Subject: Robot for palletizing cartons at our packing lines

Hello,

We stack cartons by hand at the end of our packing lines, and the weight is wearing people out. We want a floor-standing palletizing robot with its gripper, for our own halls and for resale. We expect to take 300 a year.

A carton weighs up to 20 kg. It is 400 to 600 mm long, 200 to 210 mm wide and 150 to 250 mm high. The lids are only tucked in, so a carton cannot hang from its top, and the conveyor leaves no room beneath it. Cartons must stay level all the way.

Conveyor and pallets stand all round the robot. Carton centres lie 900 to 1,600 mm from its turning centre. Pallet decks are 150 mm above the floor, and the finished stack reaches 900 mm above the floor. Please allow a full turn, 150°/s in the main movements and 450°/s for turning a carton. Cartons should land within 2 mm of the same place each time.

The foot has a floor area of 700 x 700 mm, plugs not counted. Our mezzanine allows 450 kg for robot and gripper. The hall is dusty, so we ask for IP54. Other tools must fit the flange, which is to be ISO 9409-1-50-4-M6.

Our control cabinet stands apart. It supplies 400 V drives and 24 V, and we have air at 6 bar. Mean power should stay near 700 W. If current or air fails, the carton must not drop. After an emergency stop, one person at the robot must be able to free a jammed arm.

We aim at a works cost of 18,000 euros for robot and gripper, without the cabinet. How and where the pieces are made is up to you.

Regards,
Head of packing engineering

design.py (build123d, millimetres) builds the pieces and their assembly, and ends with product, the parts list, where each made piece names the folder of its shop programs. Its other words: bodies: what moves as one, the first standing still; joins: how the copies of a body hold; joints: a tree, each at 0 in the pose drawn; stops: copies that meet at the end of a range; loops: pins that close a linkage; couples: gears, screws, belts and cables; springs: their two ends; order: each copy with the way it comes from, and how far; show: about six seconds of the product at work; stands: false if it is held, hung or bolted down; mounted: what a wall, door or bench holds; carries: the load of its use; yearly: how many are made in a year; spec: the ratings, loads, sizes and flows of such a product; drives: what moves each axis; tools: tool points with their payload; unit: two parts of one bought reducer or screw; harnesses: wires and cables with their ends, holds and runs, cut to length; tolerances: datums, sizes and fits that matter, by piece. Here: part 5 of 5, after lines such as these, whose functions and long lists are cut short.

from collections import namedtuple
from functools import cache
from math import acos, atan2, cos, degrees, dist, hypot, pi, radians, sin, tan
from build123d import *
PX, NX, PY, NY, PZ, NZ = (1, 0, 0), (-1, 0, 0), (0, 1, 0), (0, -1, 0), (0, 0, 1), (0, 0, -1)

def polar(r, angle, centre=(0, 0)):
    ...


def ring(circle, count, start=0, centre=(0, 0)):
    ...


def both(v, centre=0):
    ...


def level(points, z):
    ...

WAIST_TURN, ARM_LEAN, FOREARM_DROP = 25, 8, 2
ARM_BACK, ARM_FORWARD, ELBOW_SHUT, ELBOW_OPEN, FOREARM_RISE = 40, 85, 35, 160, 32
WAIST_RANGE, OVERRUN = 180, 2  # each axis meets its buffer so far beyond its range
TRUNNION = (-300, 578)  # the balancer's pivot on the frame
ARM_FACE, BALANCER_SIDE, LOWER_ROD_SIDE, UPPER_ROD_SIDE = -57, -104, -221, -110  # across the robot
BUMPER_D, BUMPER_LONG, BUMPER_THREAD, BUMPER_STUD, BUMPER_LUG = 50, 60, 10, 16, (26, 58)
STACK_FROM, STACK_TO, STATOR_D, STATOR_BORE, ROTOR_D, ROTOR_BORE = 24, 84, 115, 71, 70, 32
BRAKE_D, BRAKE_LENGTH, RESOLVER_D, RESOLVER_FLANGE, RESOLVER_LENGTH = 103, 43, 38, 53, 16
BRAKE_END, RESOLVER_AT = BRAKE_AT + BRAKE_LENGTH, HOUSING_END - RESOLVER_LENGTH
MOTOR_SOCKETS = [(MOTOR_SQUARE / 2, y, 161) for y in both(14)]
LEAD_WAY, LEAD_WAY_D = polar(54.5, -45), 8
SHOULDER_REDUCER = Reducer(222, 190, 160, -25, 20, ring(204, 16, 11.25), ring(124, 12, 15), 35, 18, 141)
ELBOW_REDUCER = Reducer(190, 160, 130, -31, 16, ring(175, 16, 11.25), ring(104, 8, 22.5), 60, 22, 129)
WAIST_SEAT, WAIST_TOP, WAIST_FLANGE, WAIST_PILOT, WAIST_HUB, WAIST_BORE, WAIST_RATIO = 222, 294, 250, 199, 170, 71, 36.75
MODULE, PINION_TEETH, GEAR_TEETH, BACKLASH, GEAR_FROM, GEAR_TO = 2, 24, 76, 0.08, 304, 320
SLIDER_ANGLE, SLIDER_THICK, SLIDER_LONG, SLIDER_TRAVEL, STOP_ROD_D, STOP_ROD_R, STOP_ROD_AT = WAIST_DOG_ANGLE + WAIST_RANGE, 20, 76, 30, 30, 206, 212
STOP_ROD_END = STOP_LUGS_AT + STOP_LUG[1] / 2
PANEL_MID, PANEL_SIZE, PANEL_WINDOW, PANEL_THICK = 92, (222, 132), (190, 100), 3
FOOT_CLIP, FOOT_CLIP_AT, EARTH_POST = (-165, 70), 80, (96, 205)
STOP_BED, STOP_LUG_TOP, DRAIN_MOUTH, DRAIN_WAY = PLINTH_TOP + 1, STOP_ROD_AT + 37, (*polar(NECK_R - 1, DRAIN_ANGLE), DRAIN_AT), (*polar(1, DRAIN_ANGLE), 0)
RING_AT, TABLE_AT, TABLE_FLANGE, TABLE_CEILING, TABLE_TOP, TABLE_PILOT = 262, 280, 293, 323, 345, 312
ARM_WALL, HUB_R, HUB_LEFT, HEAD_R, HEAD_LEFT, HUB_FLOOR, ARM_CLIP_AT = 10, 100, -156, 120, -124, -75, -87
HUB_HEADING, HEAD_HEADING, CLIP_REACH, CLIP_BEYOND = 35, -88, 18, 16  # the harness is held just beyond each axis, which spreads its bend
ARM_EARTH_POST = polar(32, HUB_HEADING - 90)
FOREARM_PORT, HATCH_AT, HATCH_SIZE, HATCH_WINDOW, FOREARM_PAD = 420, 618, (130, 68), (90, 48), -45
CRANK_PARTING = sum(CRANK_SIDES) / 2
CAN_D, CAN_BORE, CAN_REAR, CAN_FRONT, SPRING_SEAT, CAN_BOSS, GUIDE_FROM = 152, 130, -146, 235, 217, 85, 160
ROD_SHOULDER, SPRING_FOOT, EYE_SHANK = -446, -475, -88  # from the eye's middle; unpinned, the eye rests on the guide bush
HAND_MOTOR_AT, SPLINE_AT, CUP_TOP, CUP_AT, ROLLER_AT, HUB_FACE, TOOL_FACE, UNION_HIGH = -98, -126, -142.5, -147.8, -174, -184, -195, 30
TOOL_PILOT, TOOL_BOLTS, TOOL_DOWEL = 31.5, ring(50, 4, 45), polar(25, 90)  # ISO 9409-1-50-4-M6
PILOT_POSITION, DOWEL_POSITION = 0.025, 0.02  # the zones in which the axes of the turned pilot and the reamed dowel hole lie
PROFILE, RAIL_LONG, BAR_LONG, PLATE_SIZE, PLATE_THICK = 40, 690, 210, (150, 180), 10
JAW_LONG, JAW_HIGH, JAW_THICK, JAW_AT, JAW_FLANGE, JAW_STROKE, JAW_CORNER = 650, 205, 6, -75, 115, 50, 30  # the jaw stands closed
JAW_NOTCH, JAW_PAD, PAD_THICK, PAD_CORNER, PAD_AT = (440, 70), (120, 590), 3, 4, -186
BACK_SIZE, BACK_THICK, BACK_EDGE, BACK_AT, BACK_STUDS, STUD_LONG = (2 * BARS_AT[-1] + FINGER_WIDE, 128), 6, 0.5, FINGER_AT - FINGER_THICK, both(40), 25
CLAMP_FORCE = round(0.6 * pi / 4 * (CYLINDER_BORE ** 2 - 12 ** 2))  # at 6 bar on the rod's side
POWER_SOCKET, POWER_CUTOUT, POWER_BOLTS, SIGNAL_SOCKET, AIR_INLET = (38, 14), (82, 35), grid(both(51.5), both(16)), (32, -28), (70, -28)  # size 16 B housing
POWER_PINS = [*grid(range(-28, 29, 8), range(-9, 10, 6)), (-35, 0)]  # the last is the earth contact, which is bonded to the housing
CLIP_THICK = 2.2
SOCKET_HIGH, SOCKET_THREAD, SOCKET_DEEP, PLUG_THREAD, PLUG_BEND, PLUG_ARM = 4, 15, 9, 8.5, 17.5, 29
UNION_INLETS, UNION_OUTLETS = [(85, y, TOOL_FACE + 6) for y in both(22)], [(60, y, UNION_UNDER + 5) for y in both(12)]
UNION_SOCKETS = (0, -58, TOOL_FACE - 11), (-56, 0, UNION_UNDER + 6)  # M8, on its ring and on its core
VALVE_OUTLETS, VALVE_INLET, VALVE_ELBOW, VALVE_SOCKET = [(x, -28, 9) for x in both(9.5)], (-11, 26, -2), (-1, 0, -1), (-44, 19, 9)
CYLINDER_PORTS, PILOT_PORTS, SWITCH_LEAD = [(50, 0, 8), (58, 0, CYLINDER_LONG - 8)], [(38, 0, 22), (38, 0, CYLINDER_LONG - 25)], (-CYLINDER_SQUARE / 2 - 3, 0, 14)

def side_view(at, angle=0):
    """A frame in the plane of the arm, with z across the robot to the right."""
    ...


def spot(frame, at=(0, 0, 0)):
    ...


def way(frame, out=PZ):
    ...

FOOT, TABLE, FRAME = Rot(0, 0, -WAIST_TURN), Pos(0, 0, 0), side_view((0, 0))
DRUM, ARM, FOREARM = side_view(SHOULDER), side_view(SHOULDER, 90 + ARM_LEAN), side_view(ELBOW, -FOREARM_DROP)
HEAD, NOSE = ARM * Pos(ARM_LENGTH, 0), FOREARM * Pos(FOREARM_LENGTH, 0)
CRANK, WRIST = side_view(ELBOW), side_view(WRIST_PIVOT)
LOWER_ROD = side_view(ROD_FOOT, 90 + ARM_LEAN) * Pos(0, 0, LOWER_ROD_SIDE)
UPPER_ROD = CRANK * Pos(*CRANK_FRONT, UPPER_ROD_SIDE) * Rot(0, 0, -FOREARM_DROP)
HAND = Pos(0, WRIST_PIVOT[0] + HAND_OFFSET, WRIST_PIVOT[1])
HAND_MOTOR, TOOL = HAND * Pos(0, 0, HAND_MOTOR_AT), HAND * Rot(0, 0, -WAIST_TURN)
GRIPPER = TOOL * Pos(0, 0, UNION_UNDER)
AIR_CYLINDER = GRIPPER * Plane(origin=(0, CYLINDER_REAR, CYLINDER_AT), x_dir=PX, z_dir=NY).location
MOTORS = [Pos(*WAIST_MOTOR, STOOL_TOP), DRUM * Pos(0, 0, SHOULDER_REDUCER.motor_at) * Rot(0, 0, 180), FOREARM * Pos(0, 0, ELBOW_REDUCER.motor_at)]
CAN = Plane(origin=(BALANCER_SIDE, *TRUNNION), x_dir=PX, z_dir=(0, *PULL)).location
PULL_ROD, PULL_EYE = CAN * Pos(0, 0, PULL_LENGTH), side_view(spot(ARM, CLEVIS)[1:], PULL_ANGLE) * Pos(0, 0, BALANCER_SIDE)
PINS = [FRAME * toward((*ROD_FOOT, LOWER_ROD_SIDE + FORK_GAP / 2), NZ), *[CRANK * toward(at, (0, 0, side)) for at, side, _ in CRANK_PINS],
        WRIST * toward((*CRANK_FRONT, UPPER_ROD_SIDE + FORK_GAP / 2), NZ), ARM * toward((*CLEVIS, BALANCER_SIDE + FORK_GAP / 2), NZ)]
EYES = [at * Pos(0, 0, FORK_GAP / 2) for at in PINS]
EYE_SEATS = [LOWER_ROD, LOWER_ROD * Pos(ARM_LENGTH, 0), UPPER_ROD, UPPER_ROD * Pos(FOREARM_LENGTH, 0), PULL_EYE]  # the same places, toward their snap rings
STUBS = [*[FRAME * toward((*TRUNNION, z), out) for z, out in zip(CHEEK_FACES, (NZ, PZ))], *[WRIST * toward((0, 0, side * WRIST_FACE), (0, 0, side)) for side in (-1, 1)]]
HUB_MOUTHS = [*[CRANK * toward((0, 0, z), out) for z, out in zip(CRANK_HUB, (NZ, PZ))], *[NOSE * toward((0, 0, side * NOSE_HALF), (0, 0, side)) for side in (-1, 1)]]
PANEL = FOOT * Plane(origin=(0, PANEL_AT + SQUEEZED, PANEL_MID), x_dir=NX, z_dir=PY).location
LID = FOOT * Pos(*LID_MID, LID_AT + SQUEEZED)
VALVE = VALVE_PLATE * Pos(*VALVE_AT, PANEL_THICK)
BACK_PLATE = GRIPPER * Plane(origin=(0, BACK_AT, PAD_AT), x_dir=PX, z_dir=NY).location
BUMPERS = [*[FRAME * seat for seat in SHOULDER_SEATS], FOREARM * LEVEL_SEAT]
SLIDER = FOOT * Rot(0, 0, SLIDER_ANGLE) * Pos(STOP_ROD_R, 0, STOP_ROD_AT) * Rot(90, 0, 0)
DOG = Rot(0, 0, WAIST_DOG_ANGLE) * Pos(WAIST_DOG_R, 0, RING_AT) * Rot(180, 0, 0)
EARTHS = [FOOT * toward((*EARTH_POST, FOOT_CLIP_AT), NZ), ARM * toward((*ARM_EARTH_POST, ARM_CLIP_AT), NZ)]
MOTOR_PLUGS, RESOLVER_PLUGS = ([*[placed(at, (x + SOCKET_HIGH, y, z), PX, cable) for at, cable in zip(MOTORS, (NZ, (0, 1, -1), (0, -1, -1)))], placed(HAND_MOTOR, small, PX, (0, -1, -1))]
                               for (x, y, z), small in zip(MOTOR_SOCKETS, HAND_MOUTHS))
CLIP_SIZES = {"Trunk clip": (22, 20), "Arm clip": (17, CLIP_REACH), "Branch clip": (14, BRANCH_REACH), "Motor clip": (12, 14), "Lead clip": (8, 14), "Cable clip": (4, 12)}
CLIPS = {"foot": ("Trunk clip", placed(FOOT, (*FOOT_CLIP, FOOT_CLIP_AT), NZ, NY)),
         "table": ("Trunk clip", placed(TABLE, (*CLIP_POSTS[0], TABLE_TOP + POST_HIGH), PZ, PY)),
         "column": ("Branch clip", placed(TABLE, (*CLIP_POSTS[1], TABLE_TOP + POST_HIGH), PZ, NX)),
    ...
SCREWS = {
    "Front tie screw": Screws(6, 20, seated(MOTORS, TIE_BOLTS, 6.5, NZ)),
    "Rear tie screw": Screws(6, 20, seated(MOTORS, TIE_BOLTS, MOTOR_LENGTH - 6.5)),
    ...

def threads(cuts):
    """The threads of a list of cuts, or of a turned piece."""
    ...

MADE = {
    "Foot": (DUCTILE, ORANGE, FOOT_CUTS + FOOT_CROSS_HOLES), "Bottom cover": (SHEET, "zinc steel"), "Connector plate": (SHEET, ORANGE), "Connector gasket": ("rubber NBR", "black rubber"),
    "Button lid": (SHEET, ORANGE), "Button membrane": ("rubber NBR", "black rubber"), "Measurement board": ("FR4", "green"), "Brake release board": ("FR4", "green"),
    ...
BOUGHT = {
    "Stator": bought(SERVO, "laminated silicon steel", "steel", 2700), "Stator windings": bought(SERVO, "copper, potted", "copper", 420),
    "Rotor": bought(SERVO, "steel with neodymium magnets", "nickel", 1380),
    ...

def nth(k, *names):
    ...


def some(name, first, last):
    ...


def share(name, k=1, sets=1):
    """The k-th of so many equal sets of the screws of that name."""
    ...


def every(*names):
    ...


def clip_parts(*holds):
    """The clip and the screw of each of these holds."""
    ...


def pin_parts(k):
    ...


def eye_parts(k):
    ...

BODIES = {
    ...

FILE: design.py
    "wrist": [*nth(1, "Wrist", "Wrist cartridge", "Hand motor", "Circular spline", "Flange bearing outer", "Rotary union ring", "Valve plate", "Valve"), *clip_parts("bridge", "cheek"),
              *nth(1, "Seal carrier", "Flange seal", "Carrier O ring"),
              *some("Stub pin", 3, 4), *share("Stub screw", 2, 2), *some("Taper bearing cone", 3, 4), *some("Wrist shim", 1, 2), *pin_parts(4), "Pin bush-3", "Hand motor plug-1", "Resolver plug-4",
              *every("Cartridge screw", "Spline screw", "Hand motor screw", "Valve plate screw", "Valve screw")],
    "hand rotor": nth(1, "Hand motor shaft", "Wave generator", "Generator key", "Generator washer", "Generator screw"),
    "gripper": [*nth(1, "Tool flange", "Flange dowel", "Output hub", "Cup ring", "Flexspline", "Flange bearing inner", "Rotary union core", "Gripper plate", "Cylinder bracket", "Air cylinder",
                     "Jaw switch", "Check valve"),
                *some("Gripper rail", 1, 2), *some("Cross bar", 1, 4), *some("Guide shaft", 1, 2), *some("Slot nut", 1, 17), *some("Finger", 1, 4), *clip_parts("bar"),
                "Back plate-1", "Jaw pad-2", *some("Clinch stud", 1, 8), *some("Back plate nut", 1, 8),
                *every("Roller screw", "Flange screw", "Cup screw", "Tool screw", "Plate screw", "Rail screw", "Finger screw", "Bracket screw", "Cylinder screw")],
    "jaw": [*nth(1, "Clamp jaw", "Jaw pad", "Air cylinder rod", "Floating joint"), *some("Jaw carriage", 1, 2), *some("Linear bush", 1, 4), *every("Jaw screw", "Piston rod screw")]}

EYE_OWNERS = ["Lower rod-1", "Lower rod-1", "Upper rod-1", "Upper rod-1", "Balancer eye-1"]
# Screws on moving links, the link pins and the balancer's eye go in with thread-locking compound, which is no join here
# The spigots of the motors' shields and lids, and the screws that lead into a motor or out of the waist's oil room, take a liquid sealant, which is no join either
JOINS = [
    *[[*nth(k, a, b), how] for k in (1, 2, 3) for a, b, how in (
        ("Stator", "Motor housing", "press"), ("Rotor", "Motor shaft", "glue"), ("Front bearing inner", "Motor shaft", "press"), ("Rear bearing inner", "Motor shaft", "press"),
        ("Front bearing outer", "Front shield", "glue"), ("Shaft seal", "Front shield", "press"), ("Resolver rotor", "Motor shaft", "press"))],
    *[[*nth(1, a, b), "press"] for a, b in (("Cable tube", "Foot"), ("Gear bearing inner", "Waist reducer input"), ("Tube seal", "Turntable"),
                                            ("Dowel", "Waist ring"), ("Guide bush", "Balancer can"), ("Wiper", "Guide bush"), ("Flange dowel", "Output hub"), ("Tube cap", "Tube liner"))],
    [*nth(1, "Flange seal", "Seal carrier"), "press"],
    *[[f"{name}-{k}", "Stop slider-1", how] for name, how in (("Slider bush", "press"), ("Waist buffer", "glue")) for k in (1, 2)],
    *[[f"Pin bush-{k}", owner, "press"] for k, owner in enumerate(("Bell crank-1", "Bell crank-1", "Wrist-1"), 1)],
    ["Jaw pad-1", "Clamp jaw-1", "glue"], ["Jaw pad-2", "Back plate-1", "glue"], *[[stud, "Back plate-1", "press"] for stud in some("Clinch stud", 1, 8)],
    *[[bush, f"Jaw carriage-{k}", "glue"] for k in (1, 2) for bush in some("Linear bush", 2 * k - 1, 2 * k)],
    *[[dowel, "Turntable-1", "press"] for dowel in some("Dowel", 2, 3)],
    *[[bush, "Balancer can-1", "press"] for bush in some("Trunnion bush", 1, 2)],
    *[[copy, "Bell crank-1" if k < 3 else "Forearm-1", "press"] for k in (1, 2, 3, 4) for copy in nth(k, "Taper bearing cup", "Pivot seal")],
    *[[copy, owner, "press"] for k, owner in enumerate(EYE_OWNERS, 1) for copy in eye_parts(k) if copy != f"Snap ring-{k}"]]


def hinge(name, on, moves, frame, z=0, **words):
    return {"name": name, "type": "hinge", "on": on, "moves": moves, "at": spot(frame, (0, 0, z)), "axis": way(frame), **words}


ELBOW_ANGLE = 90 - ARM_LEAN - FOREARM_DROP

JOINTS = [
    hinge("waist", "foot", "frame", TABLE, RING_AT, range=both(WAIST_RANGE, -WAIST_TURN)),
    # The slider is free on its rod: the waist's dog meets it 8 to 19 degrees before either end of the range, and takes it along.
    {"name": "stop slider", "type": "slide", "on": "foot", "moves": "stop slider", "at": spot(SLIDER), "axis": way(SLIDER), "range": both(SLIDER_TRAVEL)},
    hinge("shoulder", "frame", "lower arm", DRUM, range=[-ARM_FORWARD - ARM_LEAN, ARM_BACK - ARM_LEAN]),
    hinge("elbow", "lower arm", "forearm", HEAD, range=[ELBOW_SHUT - ELBOW_ANGLE, ELBOW_OPEN - ELBOW_ANGLE],
          after={"shoulder": -47}),  # the controller also keeps the forearm between 95 degrees below level and 32 above, short of its bumper
    hinge("wrist", "forearm", "wrist", WRIST),
    hinge("flange", "wrist", "gripper", HAND, ROLLER_AT, range=[-400, 400]),
    {"name": "grip", "type": "slide", "on": "gripper", "moves": "jaw", "at": spot(AIR_CYLINDER), "axis": way(GRIPPER, PY), "range": [-JAW_STROKE, 0]},
    hinge("crank", "lower arm", "bell crank", CRANK, CRANK_PARTING),
    hinge("lower rod", "frame", "lower rod", LOWER_ROD),
    hinge("upper rod", "bell crank", "upper rod", UPPER_ROD),
    hinge("trunnion", "frame", "balancer", side_view(TRUNNION), BALANCER_SIDE),
    {"name": "balancer stroke", "type": "slide", "on": "balancer", "moves": "balancer rod", "at": spot(CAN, (0, 0, CAN_FRONT)), "axis": way(CAN)},
    hinge("centre gear", "frame", "centre gear", TABLE, TABLE_CEILING),
    hinge("waist rotor", "frame", "waist rotor", MOTORS[0]),
    hinge("shoulder rotor", "frame", "shoulder rotor", MOTORS[1]),
    hinge("elbow rotor", "forearm", "elbow rotor", MOTORS[2]),
    hinge("hand rotor", "wrist", "hand rotor", HAND_MOTOR)]


# ================================================================ order of assembly
def put(copies, frame=None, out=PZ, travel=80):
    copies = [copies] if isinstance(copies, str) else copies
    return {"put": copies, **({"from": way(frame, out), "travel": travel} if frame is not None else {})}


def drive(name, first=1, last=None):
    """Screws of that name go in along their own axis."""
    screw = SCREWS[name]
    return put(some(name, first, last or len(screw.places)), screw.places[first - 1], PZ, screw.length + 2)


def drive_set(name, k, sets):
    count = len(SCREWS[name].places) // sets
    return drive(name, (k - 1) * count + 1, k * count)


def group(name, *steps):
    return {"group": name, "steps": list(steps)}


POWER_PLUGS = [*some("Motor plug", 1, 3), "Hand motor plug-1"]


def plug_in(k):
    return put([POWER_PLUGS[k - 1], f"Resolver plug-{k}"], MOTOR_PLUGS[k - 1], PZ, 12)


def bumper_in(k):
    """A bumper is brought in from the left, and screwed onto its lug."""
    return {"put": nth(k, "Bumper"), "path": [way(BUMPERS[k - 1], (0, 0, BUMPER_STUD + 1)), way(FRAME, (0, 0, -80))]}


def clip_on(*holds):  # clips and plugs come with the harness, and are screwed down as it is laid
    return [put(copy, CLIPS[hold][1], PZ, 16) for hold in holds for copy in clip_parts(hold)]


def build_motor(k, *pinion):
    at = MOTORS[k - 1]
    return [group(f"rotor {k}", put(nth(k, "Motor shaft")), put(nth(k, "Rotor"), at, PZ, 150),
                  put(nth(k, "Front bearing inner", "Front bearing outer"), at, NZ), put(nth(k, "Rear bearing inner", "Rear bearing outer"), at), put(nth(2 * k, "Key"), at, PX, 30)),
            group(f"lid {k}", put(nth(k, "Motor lid")), put(nth(k, "Resolver stator"), at, NZ, 10), drive_set("Resolver screw", k, 3)),
            group(f"motor {k}", put(nth(k, "Motor housing")), put(nth(k, "Stator", "Stator windings"), at, NZ, 90), drive_set("Stator screw", k, 3),
                  put(nth(k, "Rear shield"), at, PZ, 90), drive_set("Shield screw", k, 3),
                  put(nth(k, "Wave washer"), at, NZ, 100), put(f"@rotor {k}", at, NZ, 165), put(nth(k, "Front shield"), at, NZ), drive_set("Front tie screw", k, 3),
                  put(nth(k, "Shaft seal"), at, NZ, 55), put(nth(2 * k - 1, "Key"), at, PX, 20),
                  put(nth(k, "Brake", "Brake disc"), at), drive_set("Brake screw", k, 3), put(nth(k, "Resolver rotor"), at, PZ, 25),
                  put(nth(k, "Motor power socket", "Resolver socket"), at, PX, 15), drive_set("Motor socket screw", k, 3), put(f"@lid {k}", at, PZ, 20),
                  drive_set("Rear tie screw", k, 3), put(nth(k, "Motor O ring"), at, NZ, 55), *pinion)]


def fill_eye(k):
    return [put(nth(k, "Eye bearing race", "Eye bearing ball"), EYE_SEATS[k - 1], PZ, 30), put(nth(k, "Snap ring"), EYE_SEATS[k - 1], PZ, 20),
            put(nth(2 * k - 1, "Eye ring"), EYES[k - 1], PZ, 20), put(nth(2 * k, "Eye ring"), EYES[k - 1], NZ, 20), put(nth(k, "Pin collar"), EYES[k - 1], NZ, 20)]


def fill_hub(k):
    return [put(nth(k, "Taper bearing cup", "Taper bearing cone"), HUB_MOUTHS[k - 1], PZ, 30), put(nth(k, "Pivot seal"), HUB_MOUTHS[k - 1], PZ, 15)]


def bush_in(k):
    return put(nth(k, "Pin bush"), PINS[k], NZ, 65)


def pin_in(k):
    return put(nth(k, "Link pin"), PINS[k - 1], PZ, 85)


def stub_in(k):
    return [put(nth(k, "Stub pin"), STUBS[k - 1], PZ, 60), drive_set("Stub screw", k, 4)]


ORDER = [
    *build_motor(1, put("Waist pinion-1", MOTORS[0], NZ, 40), put("Pinion cap-1", MOTORS[0], NZ, 15), drive("Pinion screw")),
    *build_motor(2, put("Shoulder reducer input-1", MOTORS[1], NZ, 40), drive("Shoulder input screw")),
    *build_motor(3, put("Elbow reducer input-1", MOTORS[2], NZ, 40), drive("Elbow input screw")),
    put("Foot-1"), put("Tube liner-1", FOOT), put("Cable tube-1", FOOT, PZ, 140), put("Tube O ring-1", FOOT, PZ, 130),
    put("Drain O ring-1", FOOT), put("Drain plug-1", FOOT, DRAIN_WAY, 12),
    group("slider", put("Stop slider-1"), *[put(nth(k, name), SLIDER, out, 30) for name in ("Slider bush", "Waist buffer") for k, out in ((1, NZ), (2, PZ))]),
    put("@slider", FOOT, PZ, 100), put("Stop rod-1", SLIDER, PZ, 2 * STOP_ROD_END), drive("Stop rod screw"),
    put(nth(1, "Waist reducer hub", "Waist reducer case", "Waist reducer input"), FOOT, PZ, 140), drive("Waist hub screw"),
    put("Waist case O ring-1", TABLE), put("Waist ring-1", TABLE, PZ, 100), drive("Waist case screw"), put(nth(1, "Turntable O ring", "Dowel"), TABLE),
    put("Centre gear-1", TABLE), drive("Gear screw"), put(nth(1, "Gear bearing inner", "Gear bearing outer"), TABLE),
    group("stool", put("Motor stool-1"), put("Stool O ring-1", TABLE, NZ, 20)),
    group("frame", put("Turntable-1"), put(some("Dowel", 2, 3), TABLE), put("Turning frame-1", TABLE), drive("Frame screw"),
          put("@stool", TABLE, PZ, 420), drive("Stool screw"), put([*some("Oil plug", 1, 2), *some("Clip post", 1, 2)], TABLE, PZ, 20)),
    put("@frame", TABLE), put(every("Turntable screw"), TABLE, PZ, 520), put("Waist dog-1", DOG, PX, 40), drive("Dog screw"),
    put("Tube seal-1", TABLE, PZ, 25), put("Tube cap-1", TABLE, PZ, 15),
    put("@motor 1", TABLE, PZ, 480), drive("Waist motor screw"),
    group("shoulder reducer", put(nth(1, "Shoulder reducer case", "Shoulder reducer hub")), put("Shoulder O ring-1", DRUM)),
    put("@shoulder reducer", DRUM, NZ), drive_set("Case screw", 1, 2), put(some("Oil plug", 3, 4), DRUM, PZ, 50), put("@motor 2", DRUM, PZ, 120), drive("Shoulder motor screw"),
    bumper_in(1), bumper_in(2), *clip_on("table", "column"),
    put("Lower arm-1", ARM, NZ, 120), drive("Shoulder hub screw"), put(some("Buffer", 1, 2), ARM, PZ, 30), drive_set("Buffer screw", 1, 2), drive_set("Buffer screw", 2, 2),
    group("elbow reducer", put(nth(1, "Elbow reducer case", "Elbow reducer hub")), put("Elbow O ring-1", FOREARM)),
    group("forearm", put("Forearm-1"), put("@elbow reducer", FOREARM, NZ), drive_set("Case screw", 2, 2), put(some("Oil plug", 5, 6), FOREARM, PZ, 40), *fill_hub(3), *fill_hub(4),
          *[put(nth(k, "Wrist shim"), HUB_MOUTHS[k + 1], PZ, 15) for k in (1, 2)]),
    put("@forearm", FOREARM), drive("Elbow hub screw"), put("@motor 3", FOREARM, PZ, 130), drive("Elbow motor screw"),
    group("wrist", put("Wrist-1"), bush_in(3)), put("@wrist", WRIST, PX, 120), *stub_in(3), *stub_in(4),
    *clip_on("foot", "hub", "head", "forearm", "lug", "hatch", "bridge", "cheek"), bumper_in(3),
    group("seal", put("Seal carrier-1"), put("Flange seal-1", HAND), put("Carrier O ring-1", HAND)),
    group("output", put("Output hub-1"), put(nth(1, "Flange bearing inner", "Flange bearing outer"), HAND), drive("Roller screw"), put("Flange dowel-1", HAND, NZ),
          put("Tool flange-1", HAND, NZ), drive("Flange screw"), put("@seal", HAND), put("Flexspline-1", HAND), put("Cup ring-1", HAND), drive("Cup screw")),
    group("hand motor", put(nth(1, "Hand motor", "Hand motor shaft")), put("Generator key-1", HAND, PX, 10), put("Wrist cartridge-1", HAND, NZ), drive("Hand motor screw"),
          put("Wave generator-1", HAND, NZ), put("Generator washer-1", HAND, NZ), drive("Generator screw"),
          put("Circular spline-1", HAND, NZ), drive("Spline screw"), put("@output", HAND, NZ)),
    put("@hand motor", HAND, NZ, 200), drive("Cartridge screw"),
    *[group(f"bar {k}", put(nth(k, "Cross bar")), put(nth(2 * k + 3, "Slot nut"), GRIPPER, PY, 60), put(nth(2 * k + 4, "Slot nut"), GRIPPER, PY, 40),
            *([put("Slot nut-17", GRIPPER, PY, 100)] if k == 3 else []),
            *[put(nth(2 * k + n, "Slot nut"), GRIPPER, out, 145) for n, out in ((-3, NY), (-2, PY), (9, NY), (10, NY)) if k in (2, 3)],
            put(nth(k, "Finger"), GRIPPER, NZ), drive_set("Finger screw", k, 4)) for k in (1, 2, 3, 4)],
    group("air cylinder", put(nth(1, "Air cylinder", "Air cylinder rod", "Jaw switch")), put("Check valve-1", GRIPPER, PX, 10), put("Cylinder bracket-1", GRIPPER, NY), drive("Cylinder screw"),
          put("Floating joint-1", GRIPPER, NY, 15)),
    group("back plate", put("Back plate-1"), put(some("Clinch stud", 1, 8), GRIPPER, NY, 30), put("Jaw pad-2", GRIPPER, NY, 20)),
    *[group(f"carriage {k}", put(nth(k, "Jaw carriage")), put(nth(2 * k - 1, "Linear bush"), GRIPPER, NY, 50), put(nth(2 * k, "Linear bush"), GRIPPER, PY, 50)) for k in (1, 2)],
    group("jaw", put("Clamp jaw-1"), put("Jaw pad-1", GRIPPER, PY, 20)),
    group("gripper", put("Gripper rail-1"), *[put(f"@bar {k}", GRIPPER, NY) for k in (1, 2, 3, 4)], put(some("Guide shaft", 1, 2), GRIPPER, NY), drive_set("Rail screw", 1, 2),
          *[put(f"@carriage {k}", GRIPPER, NY, BAR_LONG) for k in (1, 2)], put("Gripper rail-2", GRIPPER, NY), drive_set("Rail screw", 2, 2),
          put("@air cylinder", GRIPPER, NZ, 220), drive("Bracket screw"), put("@jaw", GRIPPER, NY, 120), drive("Jaw screw"), drive("Piston rod screw"), *clip_on("bar"),
          put("@back plate", GRIPPER, NY, 30), put(some("Back plate nut", 1, 8), GRIPPER, PY, 15)),
    group("adapter", put("Gripper plate-1"), put(nth(1, "Rotary union core", "Rotary union ring"), GRIPPER)), put("@adapter", HAND, NZ), drive("Tool screw"),
    put("@gripper", HAND, NZ),  # it goes on and off whole, by four screws from above
    *[{"put": share("Plate screw", k, 2), "path": [[0, 0, 22], way(GRIPPER, (x, 0, 0))]} for k, x in enumerate(both(400), 1)],
    put("Valve plate-1", WRIST), drive("Valve plate screw"), put("Valve-1", WRIST), drive("Valve screw"),
    *[plug_in(k) for k in (1, 2, 3, 4)], *[step for k in (2, 1) for step in (put(nth(k, "Earth lock washer"), EARTHS[k - 1]), drive_set("Earth screw", k, 2))],
    group("panel", put("Connector plate-1"), put(nth(1, "Power socket", "Signal socket", "Air inlet"), PANEL, PZ, 30), drive("Socket screw"),
          put([*some("Socket nut", 1, 4), *nth(1, "Signal socket nut", "Air inlet nut")], PANEL, NZ, 30), put(some("Standoff", 1, 4), PANEL, NZ, 15), drive("Standoff screw", 1, 4),
          put("Measurement board-1", PANEL, NZ, 30), drive("Board screw", 1, 4)),
    put("Connector gasket-1", PANEL), put("@panel", PANEL), drive("Panel screw"),
    group("buttons", put("Button lid-1"), put("Button membrane-1", LID, NZ, 15), put(some("Standoff", 5, 10), LID, NZ, 15), drive("Standoff screw", 5),
          put("Brake release board-1", LID, NZ, 20), drive("Board screw", 5)),
    put("@buttons", LID, PZ, 50), drive("Lid screw"),
    put("Bottom cover-1", FOOT, NZ), drive("Bottom screw"), put("Hub cover-1", ARM, NZ, 15), drive("Hub cover screw"), put("Forearm cover-1", FOREARM, NZ), drive("Forearm cover screw"),
    put("Elbow trunnion-1", HEAD, NZ), drive("Trunnion screw"),
    group("bell crank", put("Bell crank-1"), bush_in(1), bush_in(2), *fill_hub(1), *fill_hub(2)), put("@bell crank", CRANK, NZ),
    put("Crank shim-1", CRANK, NZ, 20), put("Retainer-1", CRANK, NZ, 20), drive("Retainer screw"),
    group("pull rod", put("Balancer rod-1"), put("Balancer piston-1", CAN, NZ), put("Piston nut-1", CAN, NZ)),
    group("balancer eye", put("Balancer eye-1"), *fill_eye(5)),
    group("balancer", put("Balancer can-1"), put("Guide bush-1", CAN), put("Wiper-1", CAN), put("Grease nipple-1", CAN, NY, 10),
          put("Trunnion bush-1", CAN, NX, 20), put("Trunnion bush-2", CAN, PX, 20),
          put("Balancer spring-1", CAN, NZ, 370), put("@pull rod", CAN, NZ, 470), put("@balancer eye", CAN, PZ, 40), drive("Eye screw"), put("Balancer lid-1", CAN, NZ, 20),
          drive_set("Balancer lid screw", 1, 2), drive_set("Balancer lid screw", 2, 2)),  # a press holds the spring while the eye goes on, and a spacer under the eye while it is pinned
    put("@balancer", CAN, NZ, 480), *stub_in(1), *stub_in(2), pin_in(5),
    group("lower rod", put("Lower rod-1"), *fill_eye(1), *fill_eye(2)), put("@lower rod", LOWER_ROD, PX), pin_in(1), pin_in(2),
    group("upper rod", put("Upper rod-1"), *fill_eye(3), *fill_eye(4)), put("@upper rod", UPPER_ROD, PY), pin_in(3), pin_in(4)]


# ================================================================ wiring
AXIS_NUMBERS = (1, 2, 3, 4)
PHASES = [("U", "black"), ("V", "brown"), ("W", "grey")]
RESOLVER_CORES = [("EXC_P", "white"), ("EXC_N", "brown"), ("SIN{}_P", "green"), ("SIN{}_N", "yellow"), ("COS{}_P", "grey"), ("COS{}_N", "pink"), ("PTC{}", "blue"), ("GND", "red")]  # in pairs
LINE_CORES, SWITCH_CORES = [("+24V", "white"), ("GND", "brown"), ("A", "green"), ("B", "yellow")], [("+24V", "brown"), ("JAW_OPEN", "white"), ("GND", "blue"), ("JAW_HOLDS", "black")]


def end(copy, by, frame, at, out, pins=(), **ways):
    """A wire end on a copy; pins are offsets from its middle."""
    places = {"pins": {str(k): spot(frame, Vector(at) + pin) for k, pin in enumerate(pins, 1)}} if pins else {}
    return {"on": copy, "by": by, "at": spot(frame, at), **places, **{word: way(frame, Vector(v).normalized()) for word, v in {"out": out, **ways}.items()}}


def clipped(hold):
    kind, at = CLIPS[hold]
    bundle, reach = CLIP_SIZES[kind]
    return {"by": clip_parts(hold)[0], "at": spot(at, (0, -reach, bundle / 2 + CLIP_THICK)), "along": way(at, PX)}


def breakout(frame, at, along):
    return {"at": spot(frame, at), "along": way(frame, Vector(along).normalized())}


def run(start, length, finish, frame=TABLE, *points, cover="sleeve"):
    via = [start, length, *[spot(frame, at) for at in points], finish]
    return {"via": via, "cover": cover} if cover else via


def hose(d, bore, start, finish):
    return {"kind": f"black PU hose {d}x{bore}", "d": d, "from": start, "to": finish}


def cable(kind, d, start, finish, cores, first=1):
    return {"kind": kind, "d": d, "from": start, "to": finish, "cores": [[net, str(first + k), str(1 + k), colour, 0.05] for k, (net, colour) in enumerate(cores)]}


def motor_cores(k):
    """The cores of a motor's cable: net, the pin that it comes from in the foot, the plug's contact, colour and size, amps. Earth has the plug's last contact, which is bonded to the shell."""
    size, amps, brake, earth = ("0.75 mm2", 6, 1, 7) if k < 4 else ("0.34 mm2", 1.3, 0.3, 6)
    return [*[(f"{phase}{k}", f"power.{4 * k - 4 + pin}", pin, f"{colour} {size}", amps) for pin, (phase, colour) in enumerate(PHASES, 1)],
            (f"BRAKE{k}", f"brakes.{2 * k - 1}", 4, "red 0.34 mm2", brake), ("GND", f"brakes.{2 * k}", 5, "blue 0.34 mm2", brake), ("PE", f"power.{4 * k}", earth, f"green-yellow {size}", 0)]


def motor_cable(k):
    """One jacketed and screened cable from inside the foot to each motor's plug."""
    kind, d = ("4x0.75 + 2x0.34", 6.2) if k < 4 else ("6x0.34", 5.4)
    return {"kind": f"{kind} screened torsion robot cable, ETFE cores, 600 V", "d": d, "from": "sockets", "to": f"motor{k}",
            "cores": [[net, str(6 * k - 6 + n), str(pin), core, amps] for n, (net, _, pin, core, amps) in enumerate(motor_cores(k), 1)]}


def motor_tails(k):
    """Its cores beyond the end of the jacket, behind the connector plate."""
    return [[net, source, f"sockets.{6 * k - 6 + n}", f"{core} PTFE", amps] for n, (net, source, _, core, amps) in enumerate(motor_cores(k), 1)]


def motor_leads(k):
    """The leads of windings, thermistor, brake and resolver, soldered to the two sockets inside a main motor."""
    at, after = MOTORS[k - 1], f"Resolver socket-{k}"
    power, signal = (end(f"{piece}-{k}", "solder", at, (x - SOCKET_THREAD, y, z), NX, [(0, *pin) for pin in ring(7, count)])
                     for piece, count, (x, y, z) in zip(("Motor power socket", "Resolver socket"), (7, 8), MOTOR_SOCKETS))
    cores = [[net.format(k), f"unit.{pin if pin < 7 else pin - 3}", f"signal.{pin}", f"AWG26 PTFE {colour}"] for pin, (net, colour) in enumerate(RESOLVER_CORES, 1)]
    return [{"name": f"Stator leads {k}", "after": after, "holds": {"fork": breakout(at, (10, -42, 163), (1, 1, 0))},
             "ends": {"unit": end(f"Stator windings-{k}", "lead", at, (*polar(48, -45), STACK_TO + 7), (1, -1, 2)), "power": power, "signal": signal},
             "runs": [run("unit", 105, "fork", at, (*LEAD_WAY, 106), (*polar(56, -50), 125), (*polar(56, -85), 150), cover=None), ["fork", 55, "power"],
                      run("fork", 75, "signal", at, (32, -10, 167), cover=None)],
             "wires": [*[[f"{phase}{k}", f"unit.{pin}", f"power.{pin}", f"AWG18 PTFE {colour}", 6] for pin, (phase, colour) in enumerate(PHASES, 1)], *cores[6:]]},
            {"name": f"Brake leads {k}", "after": after, "ends": {"unit": end(f"Brake-{k}", "lead", at, (20, -22, BRAKE_END), (2, 0, 1)), "power": power}, "runs": [["unit", 32, "power"]],
             "wires": [[f"BRAKE{k}", "unit.1", "power.4", "AWG22 PTFE red", 1], ["GND", "unit.2", "power.5", "AWG22 PTFE blue", 1]]},
            {"name": f"Resolver leads {k}", "after": after, "ends": {"unit": end(f"Resolver stator-{k}", "lead", at, (0, RESOLVER_D / 2, 162), PY), "signal": signal},
             "runs": [run("unit", 75, "signal", at, (12, 36, 162), cover=None)], "wires": cores[:6]}]


PLUGS = {f"{name}{k}": {**end(f"{socket}-{k}" if k < 4 else "Hand motor-1", by, at, (PLUG_ARM, 0, PLUG_BEND), PX), "drawn": plug}
         for name, socket, kinds, plugs, places in (("motor", "Motor power socket", ["M17 7"] * 3 + ["M12 power 6"], POWER_PLUGS, MOTOR_PLUGS),
                                                    ("resolver", "Resolver socket", ["M12 8"] * 4, some("Resolver plug", 1, 4), RESOLVER_PLUGS))
         for k, (by, plug, at) in enumerate(zip(kinds, plugs, places), 1)}
ARM_HARNESS = {
    "name": "Arm harness", "after": "Earth screw-1",
    "ends": {"power": end("Power socket-1", "ferrule", PANEL, (*POWER_SOCKET, PANEL_THICK - 14), NZ, level(POWER_PINS, 0)),
             "signal": end("Signal socket-1", "solder", PANEL, (*SIGNAL_SOCKET, PANEL_THICK - 10), NZ, level(ring(8, 12), 0)),
             "air": end("Air inlet-1", "fitting", PANEL, (*AIR_INLET, PANEL_THICK - 22), NZ),
             "earth": end("Earth screw-1", "ring M6", FOOT, (*EARTH_POST, FOOT_CLIP_AT), (-1, -1, 0), row=NZ),
             "arm": end("Earth screw-2", "ring M6", ARM, (*ARM_EARTH_POST, ARM_CLIP_AT), (*polar(1, HUB_HEADING), 0), row=NZ),
             "sockets": {"by": "strip", **breakout(FOOT, (-52, 190, 95), NY)},
             "line": {"board": "Measurement board-1", "ref": "J1", "keyed": "red housing"},
             **{f"angle{k}": {"board": "Measurement board-1", "ref": f"J{k + 1}", "keyed": "numbered sleeves"} for k in AXIS_NUMBERS},
             **{name: {"board": "Brake release board-1", "ref": f"J{k}"} for k, name in enumerate(("rail", "release", "brakes"), 1)},
             **PLUGS,
             "coil": end("Valve-1", "M8 3", VALVE, VALVE_SOCKET, PY), "valve": end("Valve-1", "fitting", VALVE, VALVE_INLET, VALVE_ELBOW),
             "jaw": end("Rotary union ring-1", "M8 4", HAND, UNION_SOCKETS[0], NY, exit=PZ)},
    "holds": {"boards": breakout(FOOT, (20, 190, 70), (-1, -2, 0)), "trunk": breakout(FOOT, (-95, 130, 72), (-2, -1, 0)),
              "drives": breakout(TABLE, (170, 85, 445), (1, -2, 3)), **{hold: clipped(hold) for hold in CLIPS if hold != "bar"}},
    "runs": [*[run(name, length, "sockets", cover=None) for name, length in {"power": 105, "signal": 120, "air": 100, "rail": 100, "release": 120, "brakes": 150, "line": 140}.items()],
             *[run(f"angle{k}", length, "boards", cover=None) for k, length in zip(AXIS_NUMBERS, (95, 95, 100, 115))], run("earth", 85, "boards", cover=None),
             run("sockets", 85, "trunk", cover="ties"), run("boards", 140, "trunk", cover="ties"),
             run("trunk", 400, "foot", FOOT, (-60, 70, 45), (-20, 130, 30), (-90, 175, 35), (-145, 130, 65)),  # a service loop, which lets the connector plate out
             run("foot", 920, "table", FOOT, (-135, -20, 45), (-75, -55, 30), (-15, -20, 40), (0, 0, 100), (0, 0, 200), (0, 0, 350), (0, 0, 410),
                 (-20, -45, 455), (-60, -70, 435), (-90, -30, 410), cover="braid"),  # a slack braid keeps the cap's flaps off the jackets, and lets each cable twist by itself
             run("table", 240, "column", TABLE, (-60, 116, 415), (50, 116, 415)), run("column", 98, "drives"),
             run("drives", 155, "motor1"), run("drives", 130, "resolver1", cover=None), run("drives", 180, "motor2"), run("drives", 150, "resolver2", cover=None),
             run("table", 406, "hub", TABLE, (-97, 190, 410), (-98, 255, 470), (-98, 240, 535)),
             run("hub", 741, "head", ARM, (80, 35, -100), (200, 20, -105), (520, 0, -98), (595, 18, -94), (670, 58, -95)), run("head", 331, "forearm"),
             run("forearm", 290, "lug", FOREARM, (340, -35, -57), (320, -80, -25), (260, -98, 35)), run("lug", 240, "motor3"), run("lug", 250, "resolver3", cover=None),
             run("forearm", 340, "hatch", FOREARM, (FOREARM_PORT, 0, -38)), run("hatch", 248, "bridge", NOSE, (0, 0, 0)),
             run("bridge", 130, "motor4"), run("bridge", 130, "resolver4", cover=None), run("bridge", 130, "valve", cover=None),
             run("bridge", 170, "coil", WRIST, (137, -42, 18), (141, -5, 50), (153, -5, 80), cover=None), run("hub", 80, "arm", cover=None),
             run("bridge", 175, "cheek", WRIST, (131, -40, 15), (123, -10, 45), (113, -18, 76), cover=None), run("cheek", 153, "jaw", cover=None)],
    "wires": [*[wire for k in AXIS_NUMBERS for wire in motor_tails(k)],
              ["BRAKE24V", "power.17", "rail.1", "AWG18 PTFE red", 3.5], ["GND", "power.18", "rail.2", "AWG18 PTFE blue", 3.5],
              ["RELEASE24V", "power.23", "rail.3", "AWG18 PTFE orange", 1],
              *[[f"OPEN{k}", f"power.{18 + k}", f"release.{k}", "AWG22 PTFE white"] for k in AXIS_NUMBERS], ["PE", f"power.{len(POWER_PINS)}", "earth.1", "AWG16 PTFE green-yellow"],
              ["PE", "power.24", "arm.1", "AWG16 PTFE green-yellow"]],
    # Each screen ends on the shell of its round plug; those of the motors are joined to their earth cores where the jackets end, and those of the resolvers to pin 9 at the board.
    "cables": [*[motor_cable(k) for k in AXIS_NUMBERS],
               {"kind": "2x0.14 robot cable", "d": 3.5, "from": "signal", "to": "coil", "cores": [["VALVE", "5", "4", "black", 0.1], ["GND", "6", "3", "blue", 0.1]]},
               *[cable("8x0.08 screened twisted pair torsion robot cable", 4.6, f"angle{k}", f"resolver{k}", [(net.format(k), colour) for net, colour in RESOLVER_CORES]) for k in AXIS_NUMBERS],
               cable("4x0.14 screened twisted pair cable", 4.2, "signal", "line", LINE_CORES), cable("4x0.14 robot cable", 3.9, "signal", "jaw", SWITCH_CORES, 7), hose(6, 4, "air", "valve")]}
VALVE_HOSES = [{"name": f"Valve hose {k}", "after": "Valve screw-1", "runs": [["valve", 81, "union"]], "cables": [hose(4, 2.5, "valve", "union")],
                "ends": {"valve": end("Valve-1", "fitting", VALVE, outlet, NY), "union": end("Rotary union ring-1", "fitting", HAND, inlet, PZ)}}
               for k, (outlet, inlet) in enumerate(zip(VALVE_OUTLETS, UNION_INLETS), 1)]
CYLINDER_HOSES = {
    "name": "Cylinder hoses", "after": "Valve screw-1", "holds": {"bar": clipped("bar")},
    "ends": {**{f"union{k}": end("Rotary union core-1", "fitting", TOOL, at, PX) for k, at in enumerate(UNION_OUTLETS, 1)},
             **{f"port{k}": end(copy, "fitting", AIR_CYLINDER, at, PX) for k, (copy, at) in enumerate(zip(("Air cylinder-1", "Check valve-1"), CYLINDER_PORTS), 1)}},
    "runs": [run("union1", 90, "bar", GRIPPER, (86, 5, 2), cover=None), run("union2", 65, "bar", GRIPPER, (82, 26, -2), cover=None),
             run("bar", 90, "port1", cover=None), run("bar", 105, "port2", cover=None)],
    "cables": [hose(4, 2.5, f"union{k}", f"port{k}") for k in (1, 2)]}
PILOT_HOSE = {"name": "Pilot hose", "after": "Check valve-1", "runs": [["tee", PILOT_PORTS[1][2] - PILOT_PORTS[0][2], "pilot"]], "cables": [hose(4, 2.5, "tee", "pilot")],
              "ends": {"tee": end("Air cylinder-1", "fitting", AIR_CYLINDER, PILOT_PORTS[0], PZ), "pilot": end("Check valve-1", "fitting", AIR_CYLINDER, PILOT_PORTS[1], NZ)}}
SWITCH_CABLE = {"name": "Jaw switch lead", "after": "Valve screw-1", "runs": [run("switch", 195, "union", GRIPPER, (-85, 55, -75), (-120, 25, -30), cover=None)],
                "ends": {"switch": end("Jaw switch-1", "lead", AIR_CYLINDER, Vector(SWITCH_LEAD) + (0, 0, 4), NX), "union": end("Rotary union core-1", "M8 4", TOOL, UNION_SOCKETS[1], NX)},
                "cables": [cable("4x0.08 cable", 3, "switch", "union", SWITCH_CORES)]}
HARNESSES = [ARM_HARNESS, *motor_leads(1), *motor_leads(2), *motor_leads(3), *VALVE_HOSES, CYLINDER_HOSES, PILOT_HOSE, SWITCH_CABLE]

product = {
    "name": "Four-axis carton palletizing robot",
    "yearly": 300,
    "pieces": {**{name: {"folder": name.lower().replace(" ", "_"), "material": material, "finish": finish, **({"threads": threads(cuts[0])} if cuts else {})}
                  for name, (material, finish, *cuts) in MADE.items()}, **BOUGHT},
    "bodies": BODIES,
    "joins": JOINS,
    "joints": JOINTS,
    "stops": [{"joint": "grip", "at": at, "between": ["Air cylinder rod-1", "Air cylinder-1"]} for at in (-JAW_STROKE, 0)] + [
        {"joint": "stop slider", "at": at, "between": [buffer, "Foot-1"]} for at, buffer in zip(both(SLIDER_TRAVEL), some("Waist buffer", 1, 2))],
    "loops": [{"between": pair, "at": spot(EYES[k]), "axis": PX} for k, pair in ((1, ["lower rod", "bell crank"]), (3, ["upper rod", "wrist"]), (4, ["balancer rod", "lower arm"]))],
    "couples": [
        {"follows": "centre gear", "drive": "waist", "ratio": -WAIST_RATIO, "between": ["Waist reducer input-1", "Waist reducer hub-1"], "unit": True},
        {"follows": "waist rotor", "drive": "centre gear", "ratio": -GEAR_TEETH / PINION_TEETH, "between": ["Waist pinion-1", "Centre gear-1"]},
        {"follows": "shoulder rotor", "drive": "shoulder", "ratio": SHOULDER_REDUCER.ratio, "between": ["Shoulder reducer input-1", "Shoulder reducer hub-1"], "unit": True},
        {"follows": "elbow rotor", "drive": "elbow", "ratio": -ELBOW_REDUCER.ratio, "between": ["Elbow reducer input-1", "Elbow reducer hub-1"], "unit": True},
        {"follows": "hand rotor", "drive": "flange", "ratio": -50, "between": ["Wave generator-1", "Flexspline-1"], "unit": True}],
    "springs": [{"copy": "Balancer spring-1", "from": ["balancer rod", spot(PULL_ROD, (0, 0, SPRING_FOOT))], "to": ["balancer", spot(CAN, (0, 0, SPRING_SEAT))]}],
    # Rated: motor torque x ratio x 0.8 to 0.85, or the reducer's own rating where that is lower. Peak: the cabinet's current limit, within what the reducer bears.
    "drives": [
        {"joint": "waist", "by": nth(1, "Stator", "Rotor"), "rated": 900, "peak": 1900, "speed": 150, "brake": True},
        {"joint": "shoulder", "by": nth(2, "Stator", "Rotor"), "rated": 1160, "peak": 2000, "speed": 150, "brake": True},
        {"joint": "elbow", "by": nth(3, "Stator", "Rotor"), "rated": 780, "peak": 1600, "speed": 150, "brake": True},
        {"joint": "flange", "by": nth(1, "Hand motor", "Hand motor shaft"), "rated": 39, "peak": 98, "speed": 450, "brake": True},
        {"joint": "grip", "by": nth(1, "Air cylinder", "Air cylinder rod"), "rated": 630, "peak": CLAMP_FORCE, "speed": 200}],
    "tools": [{"on": "Gripper plate-1", "at": spot(GRIPPER, (0, (JAW_AT + BACK_AT) / 2, PAD_AT)), "payload_kg": 20}],  # the carton; with the 17 kg gripper the flange is rated 37 kg
    # Supply, all from the cabinet, which fuses each rail, and whose two-channel stop circuit cuts the drives and the brake rail:
    #   drives, 400 V three-phase: motors 1 to 3, 6 A (13 A peak), and motor 4, 1.3 A (4 A peak), by the power socket and the arm harness
    #   brake rail, 24 V 3.5 A: power socket, brake release board with its 5 A fuse, arm harness, the four brakes
    #   release feed, 24 V 1 A a brake, from a key switch that also locks the drives out; the stop circuit leaves it live: power socket, 5 A fuse, the four buttons' switches
    #   logic rail, 24 V 0.2 A: signal socket, measurement board; it feeds and reads the four resolvers and thermistors, and sends the drives all angles 16000 times a second
    #   valve output, 24 V 0.1 A: signal socket, arm harness, valve; air at 6 bar: inlet, hose, valve, rotary union, check valve, cylinder
    #   jaw switch, 24 V 0.05 A, to two inputs: slip ring of the rotary union, arm harness, signal socket
    # Without current the valve clamps, and without air the check valve keeps the jaw shut, so that neither drops a carton.
    "harnesses": HARNESSES,

    # The dowel holes of flange and hub are placed from the pilot, which is clocked in on the mill.
    "tolerances": {name: {"datums": [[TOOL_PILOT / 2 + 3, 0, HUB_FACE], [TOOL_PILOT / 2, 0, HUB_FACE - 2]],
                          "features": [{"at": [TOOL_PILOT / 2, 0, HUB_FACE - 2], "position": PILOT_POSITION},
                                       {"at": [*TOOL_DOWEL, HUB_FACE + 2 * side], "size": "H7", "position": DOWEL_POSITION}]}
                   for name, side in (("Tool flange", -1), ("Output hub", 1))},
    "order": ORDER,
    "show": [
        {"move": {"shoulder": -25, "elbow": -8, "grip": -JAW_STROKE}, "seconds": 1},
        {"move": {"grip": -5}, "seconds": 0.4},
        {"move": {"shoulder": -8, "elbow": 15}, "seconds": 0.8},
        {"move": {"waist": 75, "flange": -165}, "seconds": 1.3},
        {"move": {"shoulder": -58, "elbow": 22}, "seconds": 1},
        {"move": {"grip": -JAW_STROKE}, "seconds": 0.4},
        {"move": {"shoulder": -20, "elbow": 18}, "seconds": 0.7},
        {"move": {"waist": 0, "flange": 0, "shoulder": 0, "elbow": 0, "grip": 0}, "seconds": 1.3}],
    "carries": [{"on": ["Clamp jaw-1"], "newtons": 100}, {"on": ["Back plate-1"], "newtons": 100}],
    "stands": False,
    "mounted": ["Foot-1"],
    "spec": {"grams": 381000 + 17000,
             "volts": 400, "watts": 700,  # the mean over a palletizing cycle
             "ip": 54,  # of motors, gear rooms and plugs; the cable ways are open, and drain through the foot
             "mates": [["Tool flange-1", "PCD 50"]],
             "flows": [{"of": "air", "bar": 6, "in": spot(PANEL, (*AIR_INLET, PANEL_THICK + 12)), "out": spot(AIR_CYLINDER, CYLINDER_PORTS[1]), "bore": 2.5}],
             "loads": [{"on": "Back plate-1", "newtons": CLAMP_FORCE, "way": way(GRIPPER, PY), "at": spot(BACK_PLATE, (0, 0, BACK_THICK))}]}}
